We build and run compact grocery warehouses, where totes stand on raised ledges over an open driving floor.
We need a low mobile robot that drives under a stand, lifts one tote off and carries it to a packing station.

1. About 100 robots a year. This is a middle-priced product: it must last, but each site needs dozens.
2. Carry one 600 × 400 mm Euro tote of up to 30 kg gross, keep it in place on the move, and report that it is there.
3. The ledges reach 30 mm in under the middle 400 mm of each long side of the tote. Totes are taken and given with their underside 230 to 480 mm above the floor.
4. Lowered: at most 750 mm long, 500 mm wide and 205 mm high. It turns on the spot within a 900 mm circle.
5. At most 32 kg, so that two people can lift it.
6. Raise 30 kg through the full lift in 7 s or less.
7. At least 1.7 m/s, laden, on the level. Ramps to 5 % with the tote lowered.
8. A stop button on the front that works without software. Laden, it stops within 1 m on the level.
9. If power fails, a loaded deck stays up and staff can push the robot away.
10. 8 hours of driving on a charge. Our docks give 29.4 V, 15 A through two sprung floor contacts 30 mm apart.
11. It finds its place from codes printed on the floor. It sees obstacles across its full width from 300 mm ahead, in both directions.
12. Dry indoor air, 5 to 40 °C, in a fenced area without people while robots run.
13. Batteries are changed on site with hand tools, with the robot on its wheels.
14. We have machining, sheet metal, welding, finishing and assembly in house. Suppliers do castings, forgings, extrusions, mouldings, printing, springs, rubber and electronics.

The designer's answer:

## What tote and stand fix

The ledges leave 340 mm between them, so the deck is 318 wide. Its screw heads pass each ledge with about 9 mm to spare. Corner rails hold the tote with 2 mm of play on each side. Their returns end 240 mm from mid-length, clear of the 400 mm ledges.

The lowered deck lies at 162 mm and the rails at 182. Reaching 480 takes 318 mm of lift; I give it 380.

Payload and robot weigh 30 + 29 kg, or 579 N. The lift moves the tote, the deck and half the arms: 34.3 kg, or 337 N.

## Layouts weighed

| Question | Chosen | Rejected, and why |
|---|---|---|
| Lift | One scissor stage, 540 mm between end pins | Telescopic columns: 134 mm under the deck must grow to 452, which takes four nested tubes even without overlap. Two half-length stages: the same folded height doubles the thrust |
| Driven wheels | At mid-length, turning circle 792 mm | At one end, where the castors are: about 1,250 mm |
| Wheel contact | Wheel and front castor on one rocker | Rigid: at the foot of a 5 % ramp the wheels hang 6.4 mm clear. Wheels on springs alone: 147 N each when laden would be 294 N, more than the empty robot's 284 N |
| Wheel motor | Ahead of the axle, with a belt | On the axle: between the camera's 72 mm ring light and the wheel, the 114 mm motor would leave 20 mm for arm and bearings, which take 29 |

## Thrust at the fold

Folded, the arms lie at asin(57/540) = 6.1°. The screw must push 337/tan 6.1° = 3.2 kN. At the top, at 54°, it needs only 0.25 kN.

A 200 W gearmotor with 3 N m at the screw gives 3 × 2π/0.004 × 0.9 = 4.24 kN on a 4 mm lead. The ball screw's dynamic rating is 8.8 kN. The thrust bearing's is 7.6 kN, but radially: 3.2 kN of pure thrust counts there as about 4.0 kN. The carriage travels 220 mm at 40 mm/s, so a lift takes 5.5 s. The brake holds 0.8 × 5 = 4 N m against a load of 2 N m.

The thrust runs from the rear cross beam through the tracks into the side walls, and forward to the fixed pivots. Spring pins carry it into the walls, so the screws' clearance does not matter.

The arms are sized by a jam. At 6 kN of thrust and full height, one arm end can take 4.13 kN on a 159 mm lever, or 656 N m. The outer arm, 54 mm high over its 14 mm bore, then sees about 230 MPa, where 6061-T6 may yield at 240. A plain 26 mm bar would yield. With so little margin the arms rely on the servo drive, which limits the force by height.

## Grip, empty and laden

With the castors trailing, the rocker gives the two wheels 38 % of a centred load. A 116 N spring moves some 36 N more to each. Laden, a wheel carries 579 × 0.385/2 + 36 = 147 N and grips with 88 N at a friction of 0.6.

| Each wheel | Needs | Has |
|---|---|---|
| Torque | 0.7 N m for a 5 % slope, plus rolling drag | 4.6 N m rated |
| Speed | 1.7 m/s | 750 rpm through 2:1 on a 100 mm wheel: 1.96 m/s |
| Brake | less than 88 N, so that it rolls to a stop | 0.5 × 4 × 2/0.05 = 80 N; the friction is assumed and must be measured |
| Outer bearing, 6002 | 147 × 57.5/17 = 500 N, before belt pull and side load | 2.85 kN static |

The wheel can go 8 mm under the castors' line and 5 mm over it. The foot of the ramp needs 6.4 mm down.

## Materials and processes at 100 a year

| Pieces | Material | Process, and what it asks |
|---|---|---|
| Tray, deck, side covers | 5052 | Laser and brake; straight bends |
| Side walls, bulkhead | S355MC, DC01, 3 mm | Laser and brake; in the walls, a 30 mm radius where the thrust turns |
| Scissor arms | 6061, 10 mm | Laser; eyes reamed in one jig |
| Tracks, pivot blocks, beams, lift and swing brackets, swing arms | 6061 | Milled; seats that must align are bored together |
| Carriage | 7075 | Milled; pins pressed in |
| Scissor pins, axles | 42CrMo4 | Turned |
| Castor arms | S355, 8 mm | Laser; one shape serves both sides |
| Fascias, rail halves | PC-ABS | Moulded without slides; draft, with the fascias' cross holes drilled later |
| Rollers, deck rests | Acetal | Turned |
| Tyres | TPU | Moulded onto the hub and through twelve holes in its rim |
| Belt guards, contact block | PA12 | Printed; no tool |
| Front and rear windows | Acrylic | Laser; black but clear to infrared |

The fascias are too large to print cheaply, so they justify moulds. Gearmotors, servo drives, packs, ball screw, bearings, belts, castors, computer, camera and sensors are bought.

## Power, sight and stopping

Two lithium-ion packs hold 504 Wh. They lie under the carriage, which passes 3 mm over them.

The camera looks down at the turning centre, so turning does not carry it off the code. Three distance sensors at each end stand 95 mm apart with 60° fields. They cover the full width from (225 − 95)/tan 30° = 225 mm.

The stop button's contacts remove drive power, torque enable and brake supply. A latching button frees the wheel brakes only; the lift's brake stays set. A socket in the rear fascia lets a hand-held 24 V battery feed this button when the robot can't.

Each wheel motor's cables have a free bend at the swing arm. The deck's cable follows the scissor arms, with slack at each pivot.

## Assembly and service

Boards, camera and packs go on the tray. The lift is built on the bench, gets its walls with the drive modules and then the bulkhead, and is lowered onto the tray. The tray's holes are 1 mm wider there, so the lift sets the positions. Wheels, wheel drives, castors, fascias and side covers follow. With the deck up and locked by two pins, each pack lifts out beside the screw after its plug and two strap screws.

The pins are loose 8 mm steel rods, a pair for each site, and not in the model. Each drops through the top of a track, behind the raised carriage roller. Even one alone bears the laden deck's 0.25 kN, at 250 × 10/50 = 50 MPa. If the brake lets go, the deck sinks less than 2 mm and a roller may be dented. A pin reaches 110 mm down and is bent 130 mm outward over the wall, so the hand that sets it stays outside the tote's edge.

## Check against the brief

| Need | Verdict |
|---|---|
| 1 Volume, cost | Not costed; the moulds are the main risk and need quotes. Life isn't worked out: the buyer must first give lifts and kilometres a day |
| 2 Tote, 30 kg | Met: 3.2 kN needed, 4.24 rated; a light barrier reports the tote |
| 3 Stands | Met: deck 162 to 542 mm. Parking within the 9 mm is to be tested |
| 4 Size | Met: 675 × 450 × 182 mm over buttons and switch; circle 792 mm |
| 5 Mass | 29 kg estimated; to be weighed |
| 6 Lift time | Met: 5.5 s at rated speed |
| 7 Speed, ramps | Speed met with the tote lowered: 1.96 m/s. Ramps to be tested: the crest asks 6.4 mm upward and the rocker gives 5, so one pair of castors lifts briefly. The bump stops must be shortened, to let it swing about 2.1° instead of 1.6° |
| 8 Stop | Button met: its contacts act without software. Distance 1.96²/(2 × 160/59) = 0.71 m plus the brakes' delay; to be tested |
| 9 Power loss | Deck met. Pushing met: freeing the wheels needs some charge and the main switch on, or a supply at the contacts. With flat packs away from a dock there is neither, so a hand-held 24 V battery, one for each site, feeds the brake release button through the rear socket. The two brakes take 2 × 6/24 = 0.5 A |
| 10 Eight hours | Not shown: 504 × 0.9/55 W = 8.2 h of driving at 1.5 m/s; lifts, starts and the packs' ageing come on top. Their share must be worked out; if it exceeds 0.2 h, larger packs are needed. The charging contacts match the dock's 30 mm; running time and charging are to be tested |
| 11 Codes, obstacles | Width covered from 225 mm; reading codes and sensing through the windows to be tested |
| 12 Surroundings | Suits dry air and the fence; the temperature range is to be tested |
| 13 Batteries | To be tested: the packs lift out with the deck up, but the carriage then stands 13 mm over their plugs, which need pull tabs, still to be drawn. With flat packs the deck must first be raised at a dock or with a hand key on the screw |

These points stay open:
- The scissor's closing edges are open and there is no safety scanner, so the fence is essential. It does not guard whoever changes a pack: the two pins, which bear the laden deck without the brake, must be set, with the main switch off and the robot off its dock, before hands go in. The pins are yet to be drawn, and a risk assessment must show whether an instruction is enough.
- At the drive's limit, one screw seat in the wall is estimated at 233 MPa. S235 would yield at 235, so the walls are S355MC, for a margin of 355/233 = 1.5; this cold-forming grade bends to half its thickness, 1.5 mm, and their radius is 3 mm. The force limit must be proved by test.
- The rear castor's hole ends 1.4 mm under the roller's track, so its drilling depth is critical and needs a tolerance on the drawing.
- An empty robot slides when its brakes set: 80 N a wheel against 54 N of grip. It still stops in 1.96²/(2 × 109/29) = 0.51 m, but the tyres' wear is to be tested.
- With the deck up, speed is held to 0.3 m/s; the buyer must be asked whether that suits the stands.

design.py (build123d, millimetres) builds the pieces and their assembly, and ends with product, the parts list, where each made piece names the folder of its shop programs. Its other words: bodies: what moves as one, the first standing still; joins: how the copies of a body hold; joints: a tree, each at 0 in the pose drawn; stops: copies that meet at the end of a range; loops: pins that close a linkage; couples: gears, screws, belts and cables; rolls: how it runs on the floor; springs: their two ends; cables: drawn only; order: each copy with the way it comes from, and how far; show: about six seconds of the product at work; along: threaded on before the wire is fixed; carries: the load of its use; yearly: how many are made in a year; spec: the ratings, loads, sizes and flows of such a product; drives: what moves each axis; tools: tool points with their payload; unit: two parts of one bought reducer or screw. Part 1 of 4:

FILE: design.py
"""Warehouse tote robot: two drive wheels on rockers with the front castors, two rear castors, and a scissor lift under the deck."""
import functools
import math

from build123d import *


def sin(degrees):
    return math.sin(math.radians(degrees))


def cos(degrees):
    return math.cos(math.radians(degrees))


def tan(degrees):
    return math.tan(math.radians(degrees))


SIDES = (-1, 1)  # left and right, or front and rear
CLEAR = {3: 3.4, 4: 4.5, 5: 5.5, 6: 6.6}  # clearance holes, ISO 273
PITCH = {3: 0.5, 4: 0.7, 5: 0.8, 6: 1, 8: 1.25}
CORE = {3: 2.5, 4: 3.3, 5: 4.2, 6: 5, 8: 6.8}
CLINCH_HOLE, FRAME_NUT_HOLE, STANDOFF_HOLE, INSERT_HOLE, PILOT_HOLE, COUNTERSINK = 5.4, 6.4, 4.2, 5, 2.3, 9
WASHER_T = 2  # DIN 7349 M5
PLAY, LEAD_IN = 0.1, 0.4  # end play at each face of a pivot; chamfer of a bore

# Body
HALF_L = 330  # half the length over fascias and rails
BODY_Y = 296  # tray, walls and covers end here
SEAM = 1
UNDER_Z, SHOULDER_Z, SHOULDER_X = 23, 118, 219
LEAN, SWEEP = 5, 30  # the sides lean in; the fascia's wings sweep back
TOWER_X, FASCIA_TOP = 166.5, 165.5  # the raised centre
CREASE_X, CREASE_R = 167, 10  # where a wing begins, at shoulder height
SHELL, RAIL_WALL, DRAFT, RIB_DRAFT, SHUT_OFF = 3, 2.5, 1, 0.6, 4  # walls and draft of the mouldings
SHELL_R, RAIL_R, ROOT_R = SHELL / 2, RAIL_WALL / 2, 0.7  # inside corners between walls, and at the roots of ribs and bosses
FASCIA_LUGS, LUG_Y, LUG_T = (-95, -35, 35, 95), 317, 4.4  # screws from below
EAR_Y, EAR_Z, EAR_T, EAR_POST, EAR_POST_D = 287, 107, 2.5, 4, 7.1  # screws from the side

# Window, buttons and lights
WINDOW_X, WINDOW_Z0, WINDOW_Z1, WINDOW_T = 149.5, 55.5, 133, 3
WINDOW_R0, WINDOW_R1, LEDGE, GLUE_GAP = 10, 6, 3, 0.3
POCKET_X, POCKET_Z, POCKET_DEEP, POCKET_ROOF = 83.5, 103, 19, 22  # the stop button stands 8 proud, for a palm or a shoe
STOP_AT, POWER_AT = (112.5, 75.5), (119, 118)
STOP_HOLE, POWER_HOLE, STOP_PANEL = 16.2, 19.2, 3
CRANK_HOLE = 10  # in the rear window, for the key that cranks a dead lift
BREAKER_AT, RELEASE_AT = (-45, 147), (45, 147)  # main switch and brake release, over the rear window
FEED_AT, FEED_HOLE = (125, 147), 12.2  # socket through which a hand-held battery feeds the brake release
BREAKER_HOLE, BREAKER_DEEP, BREAKER_TABS, BREAKER_THROW = (28, 14), 33, 12, 20
BAR_X, LIGHT_Z0, LIGHT_Z1, DIFFUSER_T = 139.5, 38, 46, 3
LEG_X0, LEG_X1, LEG_TOP, LEG_R0, LEG_R1 = 171, 193, 105, 9, 19
LIGHT_Z = (LIGHT_Z0 + LIGHT_Z1) / 2
BOSS_D, BOSS_L, LIGHT_DEEP, LEG_DEEP = 6, 8.5, 12.5, 25
BAR_BOARD, BAR_BOARD_Z, BAR_LED_PITCH = (262, 18), 41, 41
BAR_SCREWS = [(x, -5) for x in (-113, 0, 113)]  # their bosses stand on the wall below the light's slot, and cast no shadow
LEG_BOARD, LEG_SCREWS, LEG_BOARD_AT = (18, 82), (-36.5, 36.5), (180, 71)
ANTENNA_AT = (-48, 152)
RANGE_XS, RANGE_Z, RANGE_EARS, RANGE_DEEP = (-95, 0, 95), 141, 22, 11  # distance sensors
RANGE_NOSE, RANGE_LENSES, RANGE_LENS_D, RANGE_LENS_Z = (13, 10), [(-3, 0), (3, 0)], 4, 124
BOARD_T, BOARD_R, BOARD_HOLE = 1.6, 2, 3.2

# Deck and rails
DECK_Z, DECK_T, DECK_FLAT, DECK_X, DECK_SLOPE = 162, 2, 135, 159, 12
DECK_Y, TONGUE_X, TONGUE_Y = 294, 128, 323
TOTE_X, TOTE_Y = 202, 302  # 600 x 400 Euro tote, 2 clear each side
RAIL_X, RAIL_TOP, RAIL_RETURN, RAIL_CLIP, RAIL_LEAD, RAIL_KNEE = 225, 182, 90, 6, 10, 167
RAIL_NOTCH_X, RAIL_NOTCH_Z, RAIL_SEAM = 168, 166.5, 0.8
BAR_T, BAR_Y0, BAR_Y1, BAR_X0, BAR_X1, BAR_RETURN = 8, 308, 324, 209, 221, 250  # rail bar, 3 inside the fascia's lip
BAR_Y = (BAR_Y0 + BAR_Y1) / 2
RAIL_SCREWS = ((30, BAR_Y), (190, BAR_Y), ((BAR_X0 + BAR_X1) / 2, 260))
DECK_SCREWS, RAIL_RIBS = (-112, -55, 55, 112), (30, 83, 137, 190)
RAIL_POST, RAIL_POST_D = (150, 317), 12  # spacers between deck beams and rail bars
EYE, EYE_Y = (14, 10, 7), 310  # light barrier in the middle of each rail
EYE_SCREW, EYE_CABLE = -3, 3.5

# Chassis
SHEET, BEND_R, COVER_T, COVER_Z = 3, 3, 1.5, 32
FLOOR_Z = UNDER_Z + SHEET
WALL_X, WALL_TOP, WALL_EDGE, LIP_TOP, LIP_X, LIP_NOTCH, TRAY_TONGUE = 163, 156, 34, 41, 217.4, 26, 326
ARCH_Y0, ARCH_Y1, ARCH_Z = -94, 44, 90  # the belt runs under the wall
FOOT_X, FOOT_SCREW_X, FOOT_END, FRONT_FOOT = 140, 148, 214, -184
FOOT_SCREWS = (-206, -192, 56, 105, 154, 203)
GROMMET_AT, GROMMET_D, GROMMET_BORE, FASCIA_GROMMET = (-192.5, 70.5), 30, 24, (0, 56)  # the cables pass between castor arm and outer arm
BULKHEAD_X, BULKHEAD_FOOT, BULKHEAD_TOE, BULKHEAD_STEP, BULKHEAD_LOW, BULKHEAD_TOP = 162, 108, 276, 100, 102, 122
BULKHEAD_FEET, BULKHEAD_FEET_Y = (-96, -50, 50, 96), -284
FRAME_FLOAT = 1  # the tray's holes are this much wider, for the lift sets where walls, bulkhead and swing brackets stand
POST_X, POST_YS, POST_D = 196, (-222, -70, 70, 222), 10
POST_L = SHOULDER_Z - COVER_T - FLOOR_Z

# Lift
ARM_L, ARM_H, ARM_T, STROKE = 540, 26, 10, 380
ARM_CROWN, ARM_CROWN_L, ARM_CROWN_R = 42, 350, 100  # the back rises over the centre pin: the arms bear the drive's whole peak at any height
LOW_Z, HIGH_Z, FIXED_Y = 81, 138, -270
FOLD = math.degrees(math.asin((HIGH_Z - LOW_Z) / ARM_L))
RAISED = math.degrees(math.asin((HIGH_Z - LOW_Z + STROKE) / ARM_L))
ROLL_Y = FIXED_Y + ARM_L * cos(FOLD)
TRAVEL = ARM_L * (cos(FOLD) - cos(RAISED))
CROSS_Y, CROSS_Z = (FIXED_Y + ROLL_Y) / 2, (LOW_Z + HIGH_Z) / 2
PIN_D, PILOT_D, PILOT_BORE, PILOT_L, PIN_COLLAR, PIN_SINK, PIN_SINK_D = 11.95, 8.96, 9, 4, 18, 8, 9
BUSH_D, BUSH_L, BUSH_FLANGE, BUSH_PRESS = 14, 12, 1, 0.06
OUTER_X = 130  # inner faces of the arms
CENTRE_COLLAR, CENTRE_COLLAR_T, CENTRE_SHANK, CENTRE_SHANK_L, SHANK_BORE = 20, 2, 11.98, 20, 12
INNER_X = OUTER_X - BUSH_FLANGE - PLAY - CENTRE_COLLAR_T - ARM_T
CARRIAGE_X = INNER_X - BUSH_FLANGE - PLAY
TRACK_X = 143  # inner face of tracks, pivot blocks and deck beams
COLLAR_X, PIN_END_X = TRACK_X - BUSH_FLANGE - PLAY, 153.5
JOURNAL, BUSH_ROOM = (PIN_D, PIN_END_X - COLLAR_X), BUSH_L + 2 * PLAY
CARRIAGE_SHANK, CARRIAGE_SHANK_L = SHANK_BORE + 0.03, 22  # pressed in
PINS = {  # diameter and length of each step, from the shoulder outward
    "arm": [(PIN_COLLAR, COLLAR_X - OUTER_X - ARM_T), JOURNAL],
    "deck": [(PIN_COLLAR, COLLAR_X - INNER_X - ARM_T), JOURNAL],
}
ROLLER_D, ROLLER_BORE, ROLLER_L, SLOT_H, SLOT_DEEP = 20, 12.1, 12, 20.2, 11.4
CROSS_D, CROSS_THREAD = 22, 16
TRACK_Z0, TRACK_Z1, TRACK_NOSE, TRACK_END = 53, 98, 36, 298
LOCK_AT, LOCK_HOLE = (149, 63), 8.4  # with the deck up, a loose 8 mm pin dropped in here bars the carriage roller's way back
BLOCK_MID, BLOCK_END = (TRACK_X + WALL_X) / 2, -222
RELIEF_Y, RELIEF_Z = -274, 70  # pivot block and wall leave room for the castor arm
RELIEF_R = 30  # the lift's thrust passes round this corner of the wall
END_SCREW_ZS, END_THREAD = (68, 89), 15
DOWEL_D, DOWEL_L, DOWEL_Z = 4, 12, sum(END_SCREW_ZS) / 2  # ISO 2338, between thrust beam and tracks
TRACK_SCREWS = [(y, LOW_Z) for y in (52, 110, 168, 226)] + [(284, DOWEL_Z)]
BLOCK_SCREWS = [(-284, 60), (-251, 88), (-229, 88)]
WALL_PIN_D, WALL_PIN_L, TRACK_PINS, BLOCK_PINS = 5, 20, [(80, 62), (230, 62)], [(-286, DOWEL_Z), (-240, DOWEL_Z)]  # ISO 8752; they take the lift's thrust into the walls
BEAM_H, BEAM_X1, BEAM_END, BEAM_SCREWS = 30, DECK_X - DECK_T, RAIL_POST[1] + RAIL_POST_D / 2, (-286, -240, -110, 20, 286)
RESTS, REST_D, REST_H, REST_FLOOR, REST_SINK_D = ((BLOCK_MID, -238), (149, 238)), 15, HIGH_Z - BEAM_H / 2 - TRACK_Z1, 10, 8
CARRIAGE_W, CARRIAGE_BACK, CARRIAGE_Z0, CARRIAGE_Z1, CARRIAGE_END, CARRIAGE_CROWN = 30, 12, 66, 104, 93, 25
NUT_D, NUT_L, NUT_FLANGE, NUT_PCD, SCREW_D, LEAD = 24, 40, 10, 32, 12, 4  # ball screw 1204
NUT_HOLES = [(NUT_PCD / 2 * cos(a), NUT_PCD / 2 * sin(a)) for a in (45, 135, 225, 315)]
THRUST_D, THRUST_W, THRUST_LIP = 30, 14.3, 25  # bearing 3200
THRUST_X, THRUST_STEP, THRUST_CROWN, THRUST_T, THRUST_END_T, THRUST_Z0, THRUST_Z1 = 161, 130, 30, 24, 14, 58, 113
RETAINER_T, RETAINER_SCREWS, RETAINER_HOLE = 2, 23, 27
THRUST_PLATE, THRUST_PLATE_T, THRUST_SCREWS = (64, 42), 5, [(x, z) for x in (-25, 25) for z in (-9, 9)]
SCREW_JOURNAL, THRUST_COLLAR, THRUST_COLLAR_L, LOCK_NUT_L = 10, 15, 5, 8
OVERRUN, STOP_RING, STOP_RING_BORE, STOP_RING_L, STOP_WASHER_T = 2, 20, 11.5, 5, 2  # the upper stop grips the screw, ahead of the nut
STOP_RING_Y = ROLL_Y + CARRIAGE_BACK - CARRIAGE_W - TRAVEL - OVERRUN
SUPPORT_Y, SUPPORT_T, SUPPORT_X, SUPPORT_D, SUPPORT_W = -40, 10, 20, 22, 7  # bearing 608
LIFT_MOTOR_Y, LIFT_WALL_T, LIFT_WEB_Z = -112, 8, 42
LIFT_FEET = [(x, y) for x in (-11, 11) for y in (-60, -94)]
COUPLING_D, COUPLING_L, COUPLING_Y, COUPLING_HUB, SPIDER_BORE = 26, 34, -59, 11, 8.5
SCREW_KEY_W, SCREW_KEY_L, SCREW_KEY_DEEP = 2, 12, 1.2  # DIN 6885
LIMIT, LIMIT_Z, LIMIT_SCREWS, LIMIT_YS = (26, 12, 10), 64, 16, (51, 270)

# Gearmotor
GEAR_D, GEAR_L, MOTOR_D, MOTOR_L, MOTOR_PILOT, MOTOR_PCD = 52, 42, 60, 114, 30, 42
MOTOR_SHAFT, MOTOR_SHAFT_L, MOTOR_COLLAR = 12, 30, 13
MOTOR_HOLES = [(MOTOR_PCD / 2 * cos(a), MOTOR_PCD / 2 * sin(a)) for a in (45, 135, 225, 315)]

# Drive modules
WHEEL_D, WHEEL_W, WHEEL_X = 100, 24, 182
AXLE_Z, WHEEL_X0 = WHEEL_D / 2, WHEEL_X - WHEEL_W / 2
RIM_D, RIM_BORE, WEB_T, REGISTER_D, REGISTER_L, HUB_BORE, WHEEL_PCD = 90, 72, 7, 52, 4, 22, 42
TYRE_LIP_D, TYRE_LIP, TYRE_KEY_D, TYRE_KEY_PCD, TYRE_KEYS = 77, 3, 3, 82, 12  # the tyre wraps the rim and runs through it
WHEEL_HOLES = [(WHEEL_PCD / 2 * cos(a), WHEEL_PCD / 2 * sin(a)) for a in (45, 135, 225, 315)]
AXLE_D, AXLE_SHORT, AXLE_WASHER_T, BEARING_D, BEARING_W, SPACER_D, SPACER_L = 15, 0.5, 3, 32, 9, 20, 8  # bearings 6002
HUB_X0, HUB_X1, HUB_SIZE, HUB_R, HUB_LIP, MOTOR_X = 120, 149, (58, 42), 14, 28, 137
SEAT_X, SEAT_D = HUB_X0 + 2 * BEARING_W + SPACER_L, BEARING_D - 0.02  # N7
BELT_PITCH, BELT_W, BELT_TEETH, SMALL_TEETH, LARGE_TEETH, BELT_C, BELT_RISE = 5, 15, 55, 18, 36, 68.5, 8.5
PULLEY_X, PULLEY_W = MOTOR_X + MOTOR_COLLAR, 18
FLANGE_X0, FLANGE_X1, FLANGE_D = PULLEY_X + PULLEY_W, WHEEL_X0 + REGISTER_L, REGISTER_D - 0.05  # the axle's flange carries and centres the wheel
MOTOR_Y, MOTOR_Z = -BELT_C * cos(BELT_RISE), AXLE_Z + BELT_C * sin(BELT_RISE)
KEY_W, KEY_L, KEY_X, KEY_DEEP = 5, 14, 157, 3  # DIN 6885
TENSION, MOTOR_SINK, MOTOR_SINK_W, PILOT_DEEP, SHAFT_SLOT, PLATE_H = 2, 5.5, 9, 3.5, 18, 52  # the gearmotor's slots
MOTOR_TURN = 22.5  # so that a key reaches all four screws past the belt
MOTOR_SLOTS = [(MOTOR_Y + MOTOR_PCD / 2 * cos(a + MOTOR_TURN), MOTOR_Z + MOTOR_PCD / 2 * sin(a + MOTOR_TURN)) for a in (45, 135, 225, 315)]
GUARD_R, GUARD_T, GUARD_SLOPE, GUARD_Y, GUARD_WEB, GUARD_TAB = 32.5, 2, 20, 33, 3, 2.5  # under the wheel pulley
GUARD_SCREWS, GUARD_Z = [(141, y) for y in (-13, 13)], AXLE_Z - HUB_SIZE[1] / 2
SWING_Y, SWING_Z, SWING_X0, SWING_R, SWING_PIN, SWING_BUSH = -110, 38, 127, 10, 9.96, 12
SWING_UP, SWING_DOWN = 1.6, 2.5  # the wheel goes 5 over and 8 under the castors' line, for ramps to 5 %
SWING_MID = (SWING_X0 + HUB_X1) / 2
BRACKET_W, BRACKET_GAP, BRACKET_Y0, BRACKET_Y1, BRACKET_FLOOR, BRACKET_TOP, BRACKET_OPEN = 50, 24.3, -180, -98, 33.7, 53, -124
BRACKET_LEAD = 1  # chamfer of the top edges
BRACKET_FEET = [(x, y) for x in (-18.5, 18.5) for y in (-172, -127)]
BRACKET_SCREWS = [(y, 47) for y in (-158, -141)]
# Swing arm and castor arm make a rocker: the wheel takes 38 % of any load, and the spring moves 36 N more to it from the castors.
SPRING_Y, SPRING_D, SPRING_WIRE, SPRING_COILS, SPRING_FREE = -167, 18, 2, 4, 31
CASTOR_ARM_W, CASTOR_ARM_T, CASTOR_ARM_END, CASTOR_ARM_KNEE, CASTOR_ARM_SCREWS = 22, 8, -127, -215, (-151, -135)
TAIL_Z0, TAIL_Z1, TAIL_END, DROOP_L, DROOP_SLOT = TRACK_Z0 + CASTOR_ARM_T, 74, -159, 30, (2, 7)
BUMP_D, BUMP_BORE, BUMP_L = 12, 5.5, 17.5  # it grips the droop screw

# Castors
CASTOR_Y, CASTOR_D, CASTOR_W, CASTOR_TRAIL = 255, 40, 12, 15
CASTOR_ROOM, CASTOR_STEM = 74, 10

# Electrics
BATTERY, BATTERY_X, BATTERY_Y, PAD_T, PAD_SQUEEZE = (104, 208, 35), 61, 182, 3, 1  # two packs, which lift out on either side of the ball screw while the deck is up
BATTERY_Z = FLOOR_Z + PAD_T - PAD_SQUEEZE
BATTERY_TOP = BATTERY_Z + BATTERY[2]
PAD, PAD_Y = (92, 24), 70
STRAP_T, STRAP_W, STRAP_SCREW_Y, STRAP_END = 1.5, 24, 111, 118
SOCKET, SOCKET_X, PLUG, GRIP, GRIP_X = (30, 6, 16), 32, (28, 18, 14), (14, 70, 10), 33
MAIN_BOARD, MAIN_HOLES, MAIN_Y, MAIN_X, STANDOFF_L = (72, 150), (63, 141), -185, 70, 10
MAIN_SCREWS = [(u * MAIN_HOLES[0] / 2, v * MAIN_HOLES[1] / 2) for u in SIDES for v in SIDES]
MAIN_Z = UNDER_Z + STANDOFF_L
COMPUTER, COMPUTER_AT, COMPUTER_HOLES = (76, 56, 26), (56, 90), 60
DRIVE, DRIVE_HOLES, POD_X, POD_Y, LIFT_DRIVE_AT = (96, 44, 28), 80, 187, -130, (-66, 62)
CHOPPER_Y = 140
CAMERA_Z, CAMERA_W, CAMERA_SPAN, CAMERA_END, CAMERA_T, CAMERA_HOLE, PANE_D, PANE_T = 53.5, 44, 40, 58, 2, 58, 70, 3
CAMERA_FEET = [(x, y) for x in (-51, 51) for y in (-13, 13)]
CAMERA_SCREWS = [(x, y) for x in (-10, 10) for y in (-10, 10)]
RING_BOARD, RING_SCREWS, RING_POST_L, LENS_HOLE = (72, 58), (-27, 27), 20, 16
RING_HOLE, RING_LED_R, RING_GASKET_D, RING_GASKET_T = 28, 25, 40, 4  # the LEDs lie close over the pane, outside the gasket; the lens looks through its inside
CHARGE_Y, CHARGE_X, CHARGE_BLOCK, CHARGE_NOSE, CHARGE_SCREWS, CHARGE_Z0, CHARGE_Z1 = -246, 15, (64, 54), (56, 26), (-20, 20), 21, 35
CONTACT_D, CONTACT_T, CONTACT_STEM, CONTACT_TOP = 22, 2, 8, CHARGE_Z1 + 0.3  # the terminal seats on brass
POWER_PLUGS = {"battery": (-16, 66), "battery bus": (2, 68), "link": (36, 43), "charge": (36, 8), "left bus": (-29, 0), "left": (-28, -20), "right bus": (25, -45), "right": (26, -53),
               "lift": (-22, -56), "stop": (8, -62), "lift bus": (-10, -68), "release": (15, 68)}
CONTROL_PLUGS = {"ring": (-6, 67), "rear light": (3, 67), "rear range": (17, 67), "limit 1": (12, 54), "limit 2": (26, 54), "link": (-36, 43), "tote": (29, -45),
                 "front light": (-23, -65), "front range": (-9.5, -65), "computer": (6.5, -65), "button": (20, -65)}
BAR_PLUG, LEG_PLUG, RING_PLUG = 10, -22, 31
TIE_UP, OUTER_TIES, INNER_TIES, DECK_TIES = 2.4, (-230, -180), (-205, -135, -65), (-240, -120, 0, 120, 240)  # tie mounts along the arms from their middle, and under the deck

LOW = (Align.CENTER, Align.CENTER, Align.MIN)
HIGH = (Align.CENTER, Align.CENTER, Align.MAX)
FRONT = Plane.XZ.offset(HALF_L)  # the fascia's face: x across, y up, z outward
WING_UP = Vector(sin(LEAN), 0, cos(LEAN))
FACE = FRONT.location


def lean(x, z, at=SHOULDER_Z):
    """Where a leaning line that passes x at the height `at` lies at the height z."""
    return x - (at - z) * tan(LEAN)


def hole(plane, points, d, depth, mode=Mode.SUBTRACT):
    """Round holes that go into the part from a plane; with Mode.ADD, bosses behind it."""
    with Locations(*[plane.location * Pos(*p) for p in points]):
        Cylinder(d / 2, depth, align=HIGH, mode=mode)


def holes(plane, table, depth):
    """Holes of several sizes from rows of (u, v, diameter)."""
    add([plane.location * Pos(u, v, -depth) * Solid.make_cylinder(d / 2, depth) for u, v, d in table], mode=Mode.SUBTRACT)


def turned(profile):
    """The solid that a profile of (radius, z) gives about z."""
    return Solid.revolve(Plane.XZ * outline(profile), 360, Axis.Z)


def lead_in(plane, table):
    """Chamfers at the mouths of bores, from rows of (u, v, diameter)."""
    add([plane.location * Pos(u, v, -LEAD_IN) * Solid.make_cone(d / 2, d / 2 + LEAD_IN, LEAD_IN) for u, v, d in table], mode=Mode.SUBTRACT)


def tapped(plane, points, m, thread):
    """Blind tapped holes: the thread at its major diameter, then the core hole and the drill's point."""
    core, deep = CORE[m] / 2, thread + 2 * PITCH[m]
    cutter = turned([(0, 0), (m / 2, 0), (m / 2, -thread), (core, -thread), (core, -deep), (0, -deep - core / tan(59))])
    add([plane.location * Pos(*p) * cutter for p in points], mode=Mode.SUBTRACT)


def reamed(plane, points, d, depth):
    """Blind reamed holes, with a lead-in and the drill's point."""
    cutter = turned([(0, 0), (d / 2 + LEAD_IN, 0), (d / 2, -LEAD_IN), (d / 2, -depth), (0, -depth - d / 2 / tan(59))])
    add([plane.location * Pos(*p) * cutter for p in points], mode=Mode.SUBTRACT)


def countersinks(points):
    """For ISO 10642 M4, in an underside at z = 0."""
    add([Pos(*p) * Solid.make_cone(COUNTERSINK / 2, 0, COUNTERSINK / 2) for p in points], mode=Mode.SUBTRACT)


def block(x0, x1, y0, y1, z0, z1, mode=Mode.ADD):
    with Locations(((x0 + x1) / 2, (y0 + y1) / 2, (z0 + z1) / 2)):
        Box(abs(x1 - x0), abs(y1 - y0), abs(z1 - z0), mode=mode)


def outline(points):
    """A face from corners (u, v) or (u, v, radius)."""
    face = Face(Wire.make_polygon([(p[0], p[1], 0) for p in points]))
    face = face if face.normal_at().Z > 0 else -face
    for p in points:
        if len(p) > 2 and p[2]:
            face = face.fillet_2d(p[2], [min(face.vertices(), key=lambda v: math.hypot(v.X - p[0], v.Y - p[1]))])
    return face


def both(points):
    """The corners of a right half, from the bottom up, and their mirror images."""
    return [*points, *[(-p[0], *p[1:]) for p in reversed(points)]]


def folded(points, t, r):
    """Section of sheet t thick, with inner radius r, that lies left of a line through points."""
    line = [Vector(*p) for p in points]
    ways = [(b - a).normalized() for a, b in zip(line, line[1:])]
    lefts = [Vector(-w.Y, w.X) for w in ways]
    one, other = [tuple(points[0])], [tuple(line[0] + lefts[0] * t)[:2]]
    for k, p in enumerate(line[1:-1]):
        turns_left = ways[k].cross(ways[k + 1]).Z > 0
        q = p + (lefts[k] + lefts[k + 1]) * (t / (1 + lefts[k].dot(lefts[k + 1])))
        one.append((p.X, p.Y, r + t * turns_left))
        other.append((q.X, q.Y, r + t * (not turns_left)))
    return outline([*one, tuple(points[-1]), tuple(line[-1] + lefts[-1] * t)[:2], *reversed(other)])


def at_x(x, way=1):
    """A plane across x that looks along `way`; its sketch has y and z, with y reversed if it looks to -x."""
    return Plane((x, 0, 0), (0, way, 0), (way, 0, 0))


def at_y(y, way=-1):
    """A plane across y that looks along `way`; its sketch has x and z, with x reversed if it looks to +y."""
    return Plane((0, y, 0), (-way, 0, 0), (0, way, 0))


def at_z(z, way=1):
    """A level plane that looks along `way`; its sketch has x and y, with y reversed if it looks down."""
    return Plane((0, 0, z), (1, 0, 0), (0, 0, way))


def along_x(x, y, z, way=1):
    """The place of a piece whose z looks along x and whose y looks up."""
    return Plane((x, y, z), (0, way, 0), (way, 0, 0)).location


def along_y(x, y, z, way=1):
    """The place of a piece whose z looks along y and whose y looks up."""
    return Plane((x, y, z), (-way, 0, 0), (0, way, 0)).location


def along_z(x, y, z, way=1):
    return Plane((x, y, z), (1, 0, 0), (0, 0, way)).location


def flip(points, u=1, v=1):
    return [(u * p[0], v * p[1]) for p in points]


# ---------------------------------------------------------------- Fascias, windows and lights
@functools.cache
def nose(inset=0.0):
    """The body's front end up to the shoulders, or what lies `inset` inside its face."""
    face = -HALF_L + inset
    crease = CREASE_X - inset * tan(SWEEP / 2)
    side = SHOULDER_X - min(inset, SHELL)
    with BuildPart() as half:
        with BuildSketch(at_z(SHOULDER_Z)):
            add(outline([(-20, face), (crease, face), (side, face + (side - crease) * tan(SWEEP)), (side, -BODY_Y + 30), (-20, -BODY_Y + 30)]))
        extrude(amount=(SHOULDER_Z - UNDER_Z) / cos(LEAN), dir=-WING_UP)
        for radius, rank in ((CREASE_R, 1), (3, 2)):
            fillet(half.edges().filter_by(Axis((0, 0, 0), WING_UP)).filter_by(lambda e: e.center().X > 0).sort_by(Axis.Y)[2 * rank - 2], radius)
        split(bisect_by=Plane.YZ, keep=Keep.TOP)
        mirror(about=Plane.YZ)
    return half.part


def window_outline(grow=0.0):
    top, foot = WINDOW_Z1 + grow, WINDOW_Z0 - grow
    return outline(both([(lean(WINDOW_X + grow, foot, WINDOW_Z1), foot, WINDOW_R0 + grow), (lean(WINDOW_X + grow, top, WINDOW_Z1), top, WINDOW_R1 + grow)]))


def front_window_outline(grow=0.0):
    """The window, less the corner that the stop button's pocket takes."""
    top, foot, step, edge = WINDOW_Z1 + grow, WINDOW_Z0 - grow, POCKET_Z - grow, POCKET_X + grow
    side = lambda z: lean(WINDOW_X + grow, z, WINDOW_Z1)
    return outline([(-side(foot), foot, WINDOW_R0 + grow), (edge, foot, 1), (edge, step, 5 - grow), (side(step), step, 4 + grow), (side(top), top, WINDOW_R1 + grow), (-side(top), top, WINDOW_R1 + grow)])


def pocket(grow, deep):
    """The stop button's pocket; its roof slopes down toward the floor."""
    foot, top, edge = WINDOW_Z0 - grow, POCKET_Z - 1.5 + grow, POCKET_X + 1.5 - grow
    side = lambda z: lean(WINDOW_X + grow, z, WINDOW_Z1)
    with BuildPart() as room:
        extrude(-(FRONT * outline([(edge, foot, 3 + grow), (side(foot), foot, WINDOW_R0 + grow), (side(top), top, 2 + grow), (edge, top, 4 + grow)])), amount=deep, taper=DRAFT)
        split(bisect_by=Plane((0, WINDOW_T - HALF_L + 1, top - 0.2), z_dir=(0, sin(POCKET_ROOF), cos(POCKET_ROOF))), keep=Keep.BOTTOM)
        fillet(room.faces().sort_by(Axis.Y)[-1].edges(), SHELL_R)
        if grow:
            split(bisect_by=FRONT.offset(0.5 - SHELL), keep=Keep.BOTTOM)
    return room.part


def leg_outline(grow=0.0, start=BAR_X + 0.5):
    """The right light leg, seen from the front."""
    foot, step, top = LIGHT_Z0 - grow, LIGHT_Z1 + grow, LEG_TOP + grow
    inner, outer = (lambda z: lean(LEG_X0 - grow, z, LEG_TOP)), (lambda z: lean(LEG_X1 + grow, z, LEG_TOP))
    return outline([(start, foot), (outer(foot), foot, LEG_R1 + grow), (outer(top), top, 2.5 + grow), (inner(top), top, 2.5 + grow), (inner(step), step, LEG_R0 - grow), (start, step)])


def light_prism(grow):
    """Bar and both legs as one U, through the whole fascia."""
    with BuildPart() as light:
        extrude(FRONT.offset(1) * leg_outline(grow, 0), amount=-HALF_L + BODY_Y)
        mirror(about=Plane.YZ)
    return light.part


FASCIA_BACK = -BODY_Y - SEAM  # the mould parts here
FLOOR_NOTCH = TONGUE_X + 0.7
LEG_BOARD_PLACES = [FACE * Pos(s * LEG_BOARD_AT[0], LEG_BOARD_AT[1], -LEG_DEEP - BOARD_T) * Rot(0, 0, -s * LEAN) for s in SIDES]


def drafted(half, z0, z1, inset=0.0):
    """A block from the fascia's back to `inset` behind its face, with draft all round."""
    deep = HALF_L + FASCIA_BACK - inset
    less = deep * tan(DRAFT)
    wide, high = 2 * (half - less), z1 - z0 - 2 * less
    return Solid.make_wedge(wide, deep, high, -less, -less, wide + less, high + less, Plane((less - half, inset - HALF_L, z0 + less)))


@functools.cache
def fascia_body():
    with BuildPart() as tower:  # raised centre
        add(drafted(TOWER_X, SHOULDER_Z - 2, FASCIA_TOP + 0.5))
        fillet(tower.faces().sort_by(Axis.Y)[0].edges().filter_by(lambda e: e.length < TOWER_X), 2)
    with BuildPart() as body:
        add(nose() & drafted(RAIL_X, UNDER_Z, SHOULDER_Z, -1))
        chamfer(body.faces().sort_by(Axis.Z)[0].edges().filter_by(lambda e: e.center().Y < FASCIA_BACK - 0.1), 1.5)
        add(tower.part)
        fillet(body.edges(Select.NEW).sort_by(SortBy.LENGTH)[-2:], SHELL_R)  # where the shoulders meet it
    return body.part


@functools.cache
def light_seat():
    return (nose() - nose(DIFFUSER_T)) & light_prism(GLUE_GAP)


def on_wall(edges):
    """Those that lie on the back of the fascia's flat face."""
    return edges.filter_by(lambda e: all(abs((e @ u).Y + HALF_L - SHELL) < 0.01 for u in (0, 0.5, 1)))


def fascia_room():
    """The hollow behind the face, with its corners rounded."""
    with BuildPart() as tower:
        add(drafted(TOWER_X - SHELL, SHOULDER_Z - 2 * SHELL, RAIL_TOP, SHELL))
        fillet(tower.faces().sort_by(Axis.Y)[0].edges().filter_by(lambda e: e.length < TOWER_X), SHELL_R)
    with BuildPart() as room:
        add(nose(SHELL) & drafted(RAIL_X, FLOOR_Z, SHOULDER_Z - SHELL))
        floor, *_, ceiling = room.faces().sort_by(Axis.Z)
        fillet([e for e in floor.edges() + ceiling.edges() if e.center().Y < FASCIA_BACK - 0.1], SHELL_R)
        add(tower.part)
    return room.part


@functools.cache
def fascia_shell():
    top, flare = DECK_Z - SEAM, (HALF_L - SHELL - BODY_Y) * tan(SHUT_OFF)  # open edges lean, for the mould shuts on them
    with BuildPart() as boss:
        Cone(BOSS_D / 2, BOSS_D / 2 + LEG_DEEP * tan(DRAFT), LEG_DEEP, align=LOW)
    with BuildPart() as ear:  # lies on the wall's standoff
        root = (HALF_L - EAR_Y) * tan(RIB_DRAFT)
        extrude(at_y(-HALF_L, 1) * outline(both([(EAR_T / 2 + root, -6.5), (EAR_T / 2 + root, 9)])), amount=HALF_L - EAR_Y + 7, taper=RIB_DRAFT)
    with BuildPart() as lug:  # lies on the tray's tongue
        loft([at_y(y) * outline(both([(5.7 - less, less), (5.7 - less, LUG_T + 0.2 - less)])) for y, less in ((SHELL - HALF_L - 1, 0), (6 - LUG_Y, 0.16))])
    bosses = [FACE * Pos(x, BAR_BOARD_Z + v, -LIGHT_DEEP) for x, v in BAR_SCREWS] + [place * Pos(0, v, BOARD_T) for place in LEG_BOARD_PLACES for v in LEG_SCREWS]
    bosses += [FACE * Pos(x + u * RANGE_EARS / 2, RANGE_Z, -RANGE_DEEP) for x in RANGE_XS for u in SIDES]
    trough = (nose(SHELL - 0.5) - nose(DIFFUSER_T + 2)) & light_prism(2.5)  # behind the diffusers
    with BuildPart() as ribs:
        add([*[place * boss.part for place in bosses], *[Pos(s * (WALL_X + EAR_POST + EAR_T / 2), 0, EAR_Z) * ear.part for s in SIDES]])
        add(nose(1.5) + drafted(TOWER_X - SHELL, SHOULDER_Z - 2 * SHELL, RAIL_TOP, 1.5), mode=Mode.INTERSECT)
    with BuildPart() as shell:
        add(fascia_body())
        add(fascia_room(), mode=Mode.SUBTRACT)
        extrude(outline(both([(FLOOR_NOTCH, SHELL - HALF_L), (FLOOR_NOTCH + flare, -BODY_Y)])), amount=FLOOR_Z + 2 * SHELL_R, mode=Mode.SUBTRACT)  # for the tray's tongue
        extrude(at_x(0) * outline([(SHELL - HALF_L, top), (-BODY_Y, top - flare), (-BODY_Y, RAIL_TOP), (SHELL - HALF_L, RAIL_TOP)]), amount=RAIL_X, both=True, mode=Mode.SUBTRACT)  # the rail bars pass over the sides
        add(trough)
        fillet(shell.edges(Select.NEW), SHELL_R)
        add(light_prism(-1.2) - nose(DIFFUSER_T + 3), mode=Mode.SUBTRACT)
        add([*ribs.solids(), *[Pos(x, 0, FLOOR_Z) * lug.part for x in FASCIA_LUGS]])
        roots = shell.edges(Select.NEW)
        fillet(on_wall(roots - roots.filter_by_position(Axis.Z, FLOOR_Z + LUG_T + 1, LIGHT_Z0)), ROOT_R)  # the lower bosses stand on the trough
        add([light_seat(), *[place * Solid.make_cylinder(PILOT_HOLE / 2, BOSS_L) for place in bosses]], mode=Mode.SUBTRACT)
    return shell.part


def window_seat(pane, *beside):
    """A rebate for the window, with a ledge behind it; the ledge and what stands `beside` it are rounded into the wall."""
    add([Solid.extrude(FRONT.offset(0.5 - SHELL) * pane(2), (0, 2.5, 0)), *beside])
    fillet(on_wall(edges(Select.NEW)), SHELL_R)
    extrude(FRONT * pane(GLUE_GAP), amount=-WINDOW_T, mode=Mode.SUBTRACT)
    extrude(FRONT * pane(-LEDGE), amount=-WINDOW_T - 2, mode=Mode.SUBTRACT)


@functools.cache
def front_moulding():
    with BuildPart() as fascia:
        add(fascia_shell())
        window_seat(front_window_outline, pocket(2.5, POCKET_DEEP + STOP_PANEL))
        add(pocket(0, POCKET_DEEP), mode=Mode.SUBTRACT)
        hole(FRONT, [STOP_AT], STOP_HOLE, POCKET_DEEP + 5)
        hole(FRONT.offset(-WINDOW_T), [POWER_AT], 26, 2.5)  # room for the power button's nut
    return fascia.part


@functools.cache
def rear_moulding():
    with BuildPart() as fascia:  # as the front one, with the service switches in place of the buttons
        add(fascia_shell())
        window_seat(window_outline)
        hole(FRONT, [RELEASE_AT], POWER_HOLE, SHELL + 1)
        hole(FRONT, [FEED_AT], FEED_HOLE, SHELL + 1)
        with Locations(FACE * Pos(*BREAKER_AT)):
            Box(*BREAKER_HOLE, SHELL + 1, align=HIGH, mode=Mode.SUBTRACT)
    return fascia.part


def drilled_fascia(moulding):
    with BuildPart() as fascia:
        add(moulding)
        hole(at_z(FLOOR_Z + LUG_T + 1), [(x, -LUG_Y) for x in FASCIA_LUGS], INSERT_HOLE, LUG_T + 1)
        hole(at_x(SHOULDER_X), [(-EAR_Y, EAR_Z)], CLEAR[4] + 0.5, 2 * SHOULDER_X)
    return fascia.part


def make_front_fascia():
    return drilled_fascia(front_moulding())


def make_rear_fascia():
    return drilled_fascia(rear_moulding())


def make_front_window():
    with BuildPart() as window:
        extrude(front_window_outline(), amount=WINDOW_T)
        hole(at_z(WINDOW_T), [POWER_AT], POWER_HOLE, WINDOW_T)
    return window.part


def make_rear_window():
    with BuildPart() as window:
        extrude(window_outline(), amount=WINDOW_T)
        hole(at_z(WINDOW_T), [(0, LOW_Z)], CRANK_HOLE, WINDOW_T)
    return window.part


def make_sensor_gasket():
    with BuildPart() as gasket:  # keeps the window's own reflection from the receiver
        with BuildSketch():
            RectangleRounded(*RANGE_NOSE, 1)
        extrude(amount=PAD_T)
        hole(at_z(PAD_T), RANGE_LENSES, RANGE_LENS_D, PAD_T)
    return gasket.part


def make_bar_diffuser():
    with BuildPart() as diffuser:
        Box(2 * BAR_X - 1, LIGHT_Z1 - LIGHT_Z0, DIFFUSER_T, align=LOW)
    return diffuser.part


@functools.cache
def make_right_leg_diffuser():
    with BuildPart() as diffuser:
        extrude(FRONT.offset(1) * leg_outline(), amount=-HALF_L + BODY_Y)
        add(nose() - nose(DIFFUSER_T), mode=Mode.INTERSECT)
    return diffuser.part


def mirrored(piece):
    with BuildPart() as part:
        add(piece)
        mirror(about=Plane.YZ, mode=Mode.REPLACE)
    return part.part


def make_left_leg_diffuser():
    return mirrored(make_right_leg_diffuser())


# ---------------------------------------------------------------- Deck, rails and side covers
DECK_KNEE = DECK_Z - (DECK_X - DECK_FLAT) * tan(DECK_SLOPE)
DECK_HEM = HIGH_Z - BEAM_H / 2 + 1
DECK_SECTION = [(DECK_X, DECK_HEM), (DECK_X, DECK_KNEE), (DECK_FLAT, DECK_Z), (-DECK_FLAT, DECK_Z), (-DECK_X, DECK_KNEE), (-DECK_X, DECK_HEM)]
DECK_HOLES = [(end * x, -end * y, CLEAR[m]) for end in SIDES for x, y, m in [*[(x, BAR_Y, 5) for x in DECK_SCREWS], *[(s * RAIL_SCREWS[0][0], BAR_Y, 4) for s in SIDES], (EYE_SCREW, EYE_Y, 3), (EYE_CABLE, EYE_Y, 5)]]


def make_deck():
    with BuildPart() as deck:
        extrude(at_y(DECK_Y) * folded(DECK_SECTION, DECK_T, DECK_T), amount=2 * DECK_Y)
        with BuildSketch(at_z(DECK_Z)):  # tongues under the rails
            RectangleRounded(2 * TONGUE_X, 2 * TONGUE_Y, 4)
        extrude(amount=-DECK_T)
        holes(at_z(DECK_Z), DECK_HOLES, DECK_T)
        hole(at_x(DECK_X), [(y, HIGH_Z) for y in BEAM_SCREWS], CLEAR[4], 2 * DECK_X)
    return deck.part


RAIL_SLOPE = math.degrees(math.atan(RAIL_LEAD / (RAIL_TOP - RAIL_KNEE)))


def rail_knee(wall):
    return RAIL_KNEE - wall * tan(RAIL_SLOPE / 2)


def rail_plan(z, wall):
    """The front right rail half from above, or what lies `wall` inside it; over the knee its inner faces slope back and lead the tote in."""
    inset, lead = wall + (z - DECK_Z) * tan(DRAFT), max(0, z - rail_knee(wall)) * tan(RAIL_SLOPE)
    seam, face, side, tip, x, y = RAIL_SEAM / 2 + inset, inset - HALF_L, RAIL_X - inset, RAIL_RETURN - HALF_L - inset, TOTE_X + lead + inset, -TOTE_Y - lead - inset
    clip = RAIL_CLIP - wall / 2
    return at_z(z) * outline([(seam, face), (side - clip, face), (side, face + clip), (side, tip - 2), (side - 2, tip), (x + 3, tip), (x, tip - 6), (x, y), (seam, y)])


def rail_body(wall=0.0):
    with BuildPart() as body:
        loft([rail_plan(z, wall) for z in (DECK_Z, rail_knee(wall), RAIL_TOP - wall)], ruled=True)
        if not wall:
            chamfer(body.faces().sort_by(Axis.Z)[-1].edges(), 0.8)
    return body.part


RAIL_NOTCHES = [
    (RAIL_NOTCH_X, -HALF_L - 1, -BAR_Y1, RAIL_NOTCH_Z),  # seam over the fascia
    (TONGUE_X + 10, -BAR_Y0, 1 - TOTE_Y, DECK_Z + 2), (5, -BAR_Y1 - 0.6, 0.6 - BAR_Y0, DECK_Z + BAR_T + 0.5),  # for the deck and the bar
    (EYE[0] / 2 + 0.7, -EYE_Y - EYE[1] / 2 - 1, 1 - TOTE_Y, DECK_Z + EYE[2] + 0.5)]  # for the light barrier


def rail_notch(x, y0, y1, z):
    with BuildPart() as notch:
        extrude(at_z(DECK_Z) * outline([(-2, y0), (x, y0), (x, y1), (-2, y1)]), amount=z - DECK_Z, taper=DRAFT)
    return notch.part


def bar_outline(grow=0.0):
    return outline(both([(BAR_X1 + grow, -BAR_Y1 - grow, 8), (BAR_X1 + grow, grow - BAR_RETURN, 3), (BAR_X0 - grow, grow - BAR_RETURN, 3), (BAR_X0 - grow, grow - BAR_Y0, 2)]))


@functools.cache
def make_right_rail_half():
    seat, high = DECK_Z + BAR_T, RAIL_TOP - DECK_Z - BAR_T - 1
    with BuildPart() as ribs:  # they stand on the rail bar
        for x in RAIL_RIBS:
            extrude(at_z(seat) * outline([(x - 0.65, -HALF_L), (x + 0.65, -HALF_L), (x + 0.65, -TOTE_Y), (x - 0.65, -TOTE_Y)]), amount=high, taper=-RIB_DRAFT)
        with Locations(*[(x, -y, seat) for x, y in RAIL_SCREWS]):
            Cone(4.2, 4.2 + high * tan(DRAFT), high, align=LOW)
        add(rail_body(1), mode=Mode.INTERSECT)
    with BuildPart() as room:
        add(rail_body(RAIL_WALL))
        fillet(room.edges().filter_by(lambda e: e.center().Z > DECK_Z + 0.1), RAIL_R)
        add(ribs.solids(), mode=Mode.SUBTRACT)
        fillet(room.edges(Select.NEW).filter_by(lambda e: e.center().Z > seat + 0.1), ROOT_R)
    with BuildPart() as rail:
        add(rail_body())
        add(room.part, mode=Mode.SUBTRACT)
        add([rail_notch(*size) for size in RAIL_NOTCHES], mode=Mode.SUBTRACT)
        deep = RAIL_TOP - RAIL_WALL - seat
        with Locations(*[(x, -y, seat) for x, y in RAIL_SCREWS]):  # seats of the heat-set inserts
            Cone(INSERT_HOLE / 2, INSERT_HOLE / 2 - deep * tan(RIB_DRAFT), deep, align=LOW, mode=Mode.SUBTRACT)
    return rail.part


def make_left_rail_half():
    return mirrored(make_right_rail_half())


def make_rail_bar():
    with BuildPart() as bar:
        extrude(bar_outline(), amount=BAR_T)
        with BuildSketch():  # room for the light barrier
            with Locations((0, -BAR_Y0)):
                RectangleRounded(EYE[0] + 4, 2 * (BAR_Y - BAR_Y0), 3)
        extrude(amount=BAR_T, mode=Mode.SUBTRACT)
        hole(at_z(BAR_T), [(x, -BAR_Y) for x in DECK_SCREWS] + [(s * RAIL_POST[0], -RAIL_POST[1]) for s in SIDES], 5, BAR_T)
        hole(at_z(BAR_T), [(s * x, -y) for s in SIDES for x, y in RAIL_SCREWS], CLEAR[4], BAR_T)
        countersinks([(s * x, -y) for s in SIDES for x, y in RAIL_SCREWS[1:]])
    return bar.part


COVER_SECTION = [(lean(SHOULDER_X, COVER_Z), COVER_Z), (SHOULDER_X, SHOULDER_Z), (WALL_X + SHEET + 0.5, SHOULDER_Z)]


def make_side_cover():
    with BuildPart() as cover:
        extrude(at_y(BODY_Y) * folded(COVER_SECTION, COVER_T, COVER_T), amount=2 * BODY_Y)
        hole(at_z(SHOULDER_Z), [(POST_X, y) for y in POST_YS], 4, COVER_T)  # flush clinch studs
    return cover.part


# ---------------------------------------------------------------- Chassis
TRAY_SECTION = [(-lean(LIP_X, LIP_TOP), LIP_TOP), (-lean(LIP_X, UNDER_Z), UNDER_Z), (lean(LIP_X, UNDER_Z), UNDER_Z), (lean(LIP_X, LIP_TOP), LIP_TOP)]
WALL_SECTION = [(FOOT_X, FLOOR_Z), (WALL_X + SHEET, FLOOR_Z), (WALL_X + SHEET, WALL_EDGE)]
BULKHEAD_SECTION = [(-BODY_Y - SHEET, WALL_EDGE), (-BODY_Y - SHEET, FLOOR_Z), (-BULKHEAD_TOE, FLOOR_Z)]
FRAME_FEET = [(s * FOOT_SCREW_X, y) for s in SIDES for y in FOOT_SCREWS] + [(x, BULKHEAD_FEET_Y) for x in BULKHEAD_FEET]
POSTS = [(s * POST_X, y) for s in SIDES for y in POST_YS]
LUGS = [(x, end * LUG_Y) for end in SIDES for x in FASCIA_LUGS]
STRAP_SCREWS = [(s * BATTERY_X, BATTERY_Y + end * STRAP_SCREW_Y) for s in SIDES for end in SIDES]
STANDOFFS = [(s * MAIN_X + u, MAIN_Y + v) for s in SIDES for u, v in MAIN_SCREWS]
POD_SCREWS = [(x, y + v * DRIVE_HOLES / 2) for x, y in ((-POD_X, POD_Y), (POD_X, POD_Y), (-POD_X, CHOPPER_Y)) for v in SIDES]
SWING_FEET = [(s * SWING_MID + x, y) for s in SIDES for x, y in BRACKET_FEET]
CHARGE_FEET = [(0, CHARGE_Y + v) for v in CHARGE_SCREWS]
BULKHEAD_BOLTS = [(s * BLOCK_MID, z) for s in SIDES for z in END_SCREW_ZS]
BULKHEAD_UNITS = [(at[0] + u * span / 2, at[1]) for at, span in ((LIFT_DRIVE_AT, DRIVE_HOLES), (COMPUTER_AT, COMPUTER_HOLES)) for u in SIDES]


def sized(points, d):
    return [(u, v, d) for u, v in points]

def make_tray():
    inner, outer, reach = HUB_X0 - 8, WHEEL_X + WHEEL_W / 2 + REGISTER_L + 1, WHEEL_D / 2 + 2
    well = [(inner, -44, 5), (WALL_X + 4, -44, 3), (WALL_X + 4, -reach, 3), (outer, -reach, 5), (outer, reach, 5), (WALL_X + 4, reach, 3), (WALL_X + 4, 36, 3), (inner, 36, 5)]
    with BuildPart() as tray:
        extrude(at_y(BODY_Y) * folded(TRAY_SECTION, SHEET, BEND_R), amount=2 * BODY_Y)
        with BuildSketch(at_z(UNDER_Z)):  # tongues under the fascias
            RectangleRounded(2 * TONGUE_X, 2 * TRAY_TONGUE, 4)
        extrude(amount=SHEET)
        with BuildSketch(at_z(UNDER_Z)):  # wheel wells and the charging contacts' window
            add([outline([(s * x, y, r) for x, y, r in well]) for s in SIDES])
            with Locations((0, CHARGE_Y)):
                RectangleRounded(CHARGE_NOSE[0] + 1, CHARGE_NOSE[1] + 1, 5.5)
        extrude(amount=SHEET, mode=Mode.SUBTRACT)
        for s in SIDES:  # notches through which the driver reaches the wheels' screws
            lip = Plane((s * lean(LIP_X, COVER_Z), 0, COVER_Z - 0.3), (0, s, 0), (s * cos(LEAN), 0, -sin(LEAN)))
            extrude(lip * outline(both([(LIP_NOTCH, 0, 4), (LIP_NOTCH, LIP_TOP - UNDER_Z)])), amount=-SHEET - 1, mode=Mode.SUBTRACT)
        holes(at_z(FLOOR_Z), [
            (0, 0, CAMERA_HOLE), *[(s * BLOCK_MID, end * CASTOR_Y, CASTOR_ROOM) for s in SIDES for end in SIDES], *[(s * SWING_MID, SPRING_Y, 8) for s in SIDES],
            *sized(FRAME_FEET + SWING_FEET, CLEAR[5] + FRAME_FLOAT), *sized(POSTS + LUGS + POD_SCREWS + CHARGE_FEET, CLEAR[4] + 0.5), *sized(LIFT_FEET, CLEAR[5] + 0.5),
            *sized(STRAP_SCREWS + CAMERA_FEET, CLINCH_HOLE), *sized(STANDOFFS, STANDOFF_HOLE)], SHEET)
    return tray.part


@functools.cache
def make_right_wall():
    castor, pin_y, pin_z = TRACK_Z0 + 1, SWING_Y - SWING_R, SWING_Z + SWING_R
    profile = [(-BODY_Y, castor), (RELIEF_Y, castor, 3), (RELIEF_Y, RELIEF_Z, 3), (-FOOT_END, RELIEF_Z, RELIEF_R), (-FOOT_END, WALL_EDGE),
               (pin_y, WALL_EDGE, 3), (pin_y, pin_z, 8), (ARCH_Y0, pin_z, 3), (ARCH_Y0, ARCH_Z, 12),
               (ARCH_Y1, ARCH_Z, 30), (ARCH_Y1, WALL_EDGE), (FOOT_END, WALL_EDGE), (FOOT_END, castor, 3), (BODY_Y, castor), (BODY_Y, WALL_TOP, 2), (-BODY_Y, WALL_TOP, 2)]
    with BuildPart() as wall:
        extrude(at_x(WALL_X) * outline(profile), amount=SHEET)
        for y0, y1 in ((-FOOT_END, FRONT_FOOT), (ARCH_Y1, FOOT_END)):
            extrude(at_y(y1) * folded(WALL_SECTION, SHEET, BEND_R), amount=y1 - y0)
        holes(at_x(WALL_X + SHEET), [*sized(TRACK_SCREWS + BLOCK_SCREWS + BRACKET_SCREWS, CLEAR[5] + 0.5), *sized(TRACK_PINS + BLOCK_PINS, WALL_PIN_D),
                                     *[(end * EAR_Y, EAR_Z, EAR_POST_D) for end in SIDES], (*GROMMET_AT, GROMMET_D)], SHEET)
        hole(at_z(FLOOR_Z + SHEET), [(FOOT_SCREW_X, y) for y in FOOT_SCREWS], FRAME_NUT_HOLE, SHEET)
    return wall.part


def make_left_wall():
    return mirrored(make_right_wall())


def make_bulkhead():
    with BuildPart() as bulkhead:
        extrude(at_y(-BODY_Y) * outline(both([(BULKHEAD_X, WALL_EDGE, 3), (BULKHEAD_X, BULKHEAD_LOW, 3), (BULKHEAD_STEP, BULKHEAD_LOW, 3), (BULKHEAD_STEP, BULKHEAD_TOP, 3)])), amount=SHEET)
        extrude(at_x(-BULKHEAD_FOOT) * folded(BULKHEAD_SECTION, SHEET, BEND_R), amount=2 * BULKHEAD_FOOT)
        holes(at_y(-BODY_Y - SHEET), [*sized(BULKHEAD_BOLTS, CLEAR[6] + 0.4), *sized(BULKHEAD_UNITS, CLEAR[4]), (*STOP_AT, 32), (*FASCIA_GROMMET, GROMMET_D)], SHEET)
        hole(at_z(FLOOR_Z + SHEET), [(x, BULKHEAD_FEET_Y) for x in BULKHEAD_FEET], FRAME_NUT_HOLE, SHEET)
    return bulkhead.part


def make_cover_post():
    with BuildPart() as post:
        Cylinder(POST_D / 2, POST_L, align=LOW)
        chamfer(post.edges().filter_by(GeomType.CIRCLE), 0.5)
        tapped(at_z(POST_L), [(0, 0)], 4, 10)
        tapped(at_z(0, -1), [(0, 0)], 4, 10)
    return post.part


# ---------------------------------------------------------------- Scissor lift
def scissor_arm(bores):
    with BuildPart() as arm:
        with BuildSketch():
            SlotCenterToCenter(ARM_L, ARM_H)
            add(outline([(-ARM_CROWN_L / 2, ARM_H / 2), (-ARM_CROWN_L / 2, 0), (ARM_CROWN_L / 2, 0), (ARM_CROWN_L / 2, ARM_H / 2), (0, ARM_CROWN, ARM_CROWN_R)]))
        extrude(amount=ARM_T / 2, both=True)
        eyes = [(x, 0, d) for x, d in zip((-ARM_L / 2, 0, ARM_L / 2), bores)]
        holes(at_z(ARM_T / 2), eyes, ARM_T)
        for way in SIDES:
            lead_in(at_z(way * ARM_T / 2, way), eyes)
    return arm.part


def make_outer_arm():
    return scissor_arm((PILOT_BORE, BUSH_D, PILOT_BORE))


def make_inner_arm():
    return scissor_arm((PILOT_BORE, SHANK_BORE, BUSH_D))


def pin_length(kind):
    return sum(length for _, length in PINS[kind])


def pivot_pin(kind):
    """A pilot in the arm, the steps, and a sunk M5 cap screw down the middle."""
    with BuildPart() as pin:
        Cylinder(PILOT_D / 2, PILOT_L, align=HIGH)
        z = 0
        for d, length in PINS[kind]:
            with Locations((0, 0, z)):
                Cylinder(d / 2, length, align=LOW)
            z += length
        ends = pin.edges().filter_by(GeomType.CIRCLE).sort_by(Axis.Z)
        chamfer([ends[0], ends[-1]], 0.5)
        hole(at_z(z), [(0, 0)], CLEAR[5], z + PILOT_L)
        hole(at_z(z), [(0, 0)], PIN_SINK_D, PIN_SINK)
    return pin.part


def make_arm_pin():
    return pivot_pin("arm")


def make_centre_pin():
    """A collar on the inner arm, a shank through it into the cross bar, and the outer arm's journal."""
    with BuildPart() as pin:
        Cylinder(CENTRE_SHANK / 2, CENTRE_SHANK_L, align=HIGH)
        Cylinder(CENTRE_COLLAR / 2, CENTRE_COLLAR_T, align=LOW)
        Cylinder(PIN_D / 2, CENTRE_COLLAR_T + BUSH_ROOM, align=LOW)
        ends = pin.edges().filter_by(GeomType.CIRCLE).sort_by(Axis.Z)
        chamfer([ends[0], ends[-1]], 0.5)
        hole(at_z(-CENTRE_SHANK_L, -1), [(0, 0)], CLEAR[5], CENTRE_SHANK_L + CENTRE_COLLAR_T + BUSH_ROOM)
    return pin.part


def make_deck_pin():
    return pivot_pin("deck")


def make_carriage_pin():
    shank, journal, end = CARRIAGE_SHANK / 2, PIN_D / 2, PIN_END_X - CARRIAGE_X
    with BuildPart() as pin:
        add(turned([(0, -CARRIAGE_SHANK_L), (shank, -CARRIAGE_SHANK_L), (shank, -1), (journal, 0), (journal, end), (0, end)]))
        ends = pin.edges().filter_by(GeomType.CIRCLE).sort_by(Axis.Z)
        chamfer([ends[0], ends[-1]], 0.5)
    return pin.part


def cross_bar(half):
    with BuildPart() as bar:
        Cylinder(CROSS_D / 2, 2 * half)
        chamfer(bar.edges().filter_by(GeomType.CIRCLE), 0.5)
        Cylinder(PILOT_D / 2, 2 * (half + PILOT_L))
        ends = bar.edges().filter_by(GeomType.CIRCLE).sort_by(Axis.Z)
        chamfer([ends[0], ends[-1]], 0.5)
        for end in SIDES:
            tapped(at_z(end * (half + PILOT_L), end), [(0, 0)], 5, CROSS_THREAD)
    return bar.part


def make_inner_cross_bar():
    return cross_bar(INNER_X)


def make_centre_cross_bar():
    deep = CENTRE_SHANK_L - ARM_T + 1
    with BuildPart() as bar:
        Cylinder(CROSS_D / 2, 2 * INNER_X)
        chamfer(bar.edges().filter_by(GeomType.CIRCLE), 0.5)
        for end in SIDES:
            hole(at_z(end * INNER_X, end), [(0, 0)], SHANK_BORE, deep)
            tapped(at_z(end * (INNER_X - deep), end), [(0, 0)], 5, CROSS_THREAD)
    return bar.part


def make_outer_cross_bar():
    return cross_bar(OUTER_X)


def sleeve(bore, d, length, edge=0.0):
    with BuildPart() as part:
        Cylinder(d / 2, length, align=LOW)
        Cylinder(bore / 2, length, align=LOW, mode=Mode.SUBTRACT)
        if edge:
            chamfer(part.edges().filter_by(GeomType.CIRCLE).filter_by(lambda e: e.radius > bore / 2 + 0.01), edge)
    return part.part


def make_roller():
    return sleeve(ROLLER_BORE, ROLLER_D, ROLLER_L, 0.5)


def make_carriage_spacer():
    """Between inner arm and roller; the limit sensors see it."""
    return sleeve(ROLLER_BORE, PIN_COLLAR, COLLAR_X - CARRIAGE_X - BUSH_ROOM, 0.5)


def make_deck_rest():
    with BuildPart() as rest:
        add(sleeve(CLEAR[4], REST_D, REST_H, 0.5))
        hole(at_z(REST_H), [(0, 0)], REST_SINK_D, REST_H - REST_FLOOR)
    return rest.part


def slot(y0, y1, z):
    """A roller's slot, between the centres of its round ends."""
    with BuildSketch(at_x(TRACK_X)) as sketch:
        with Locations(((y0 + y1) / 2, z)):
            SlotCenterToCenter(y1 - y0, SLOT_H)
    extrude(sketch.sketch, amount=SLOT_DEEP, mode=Mode.SUBTRACT)
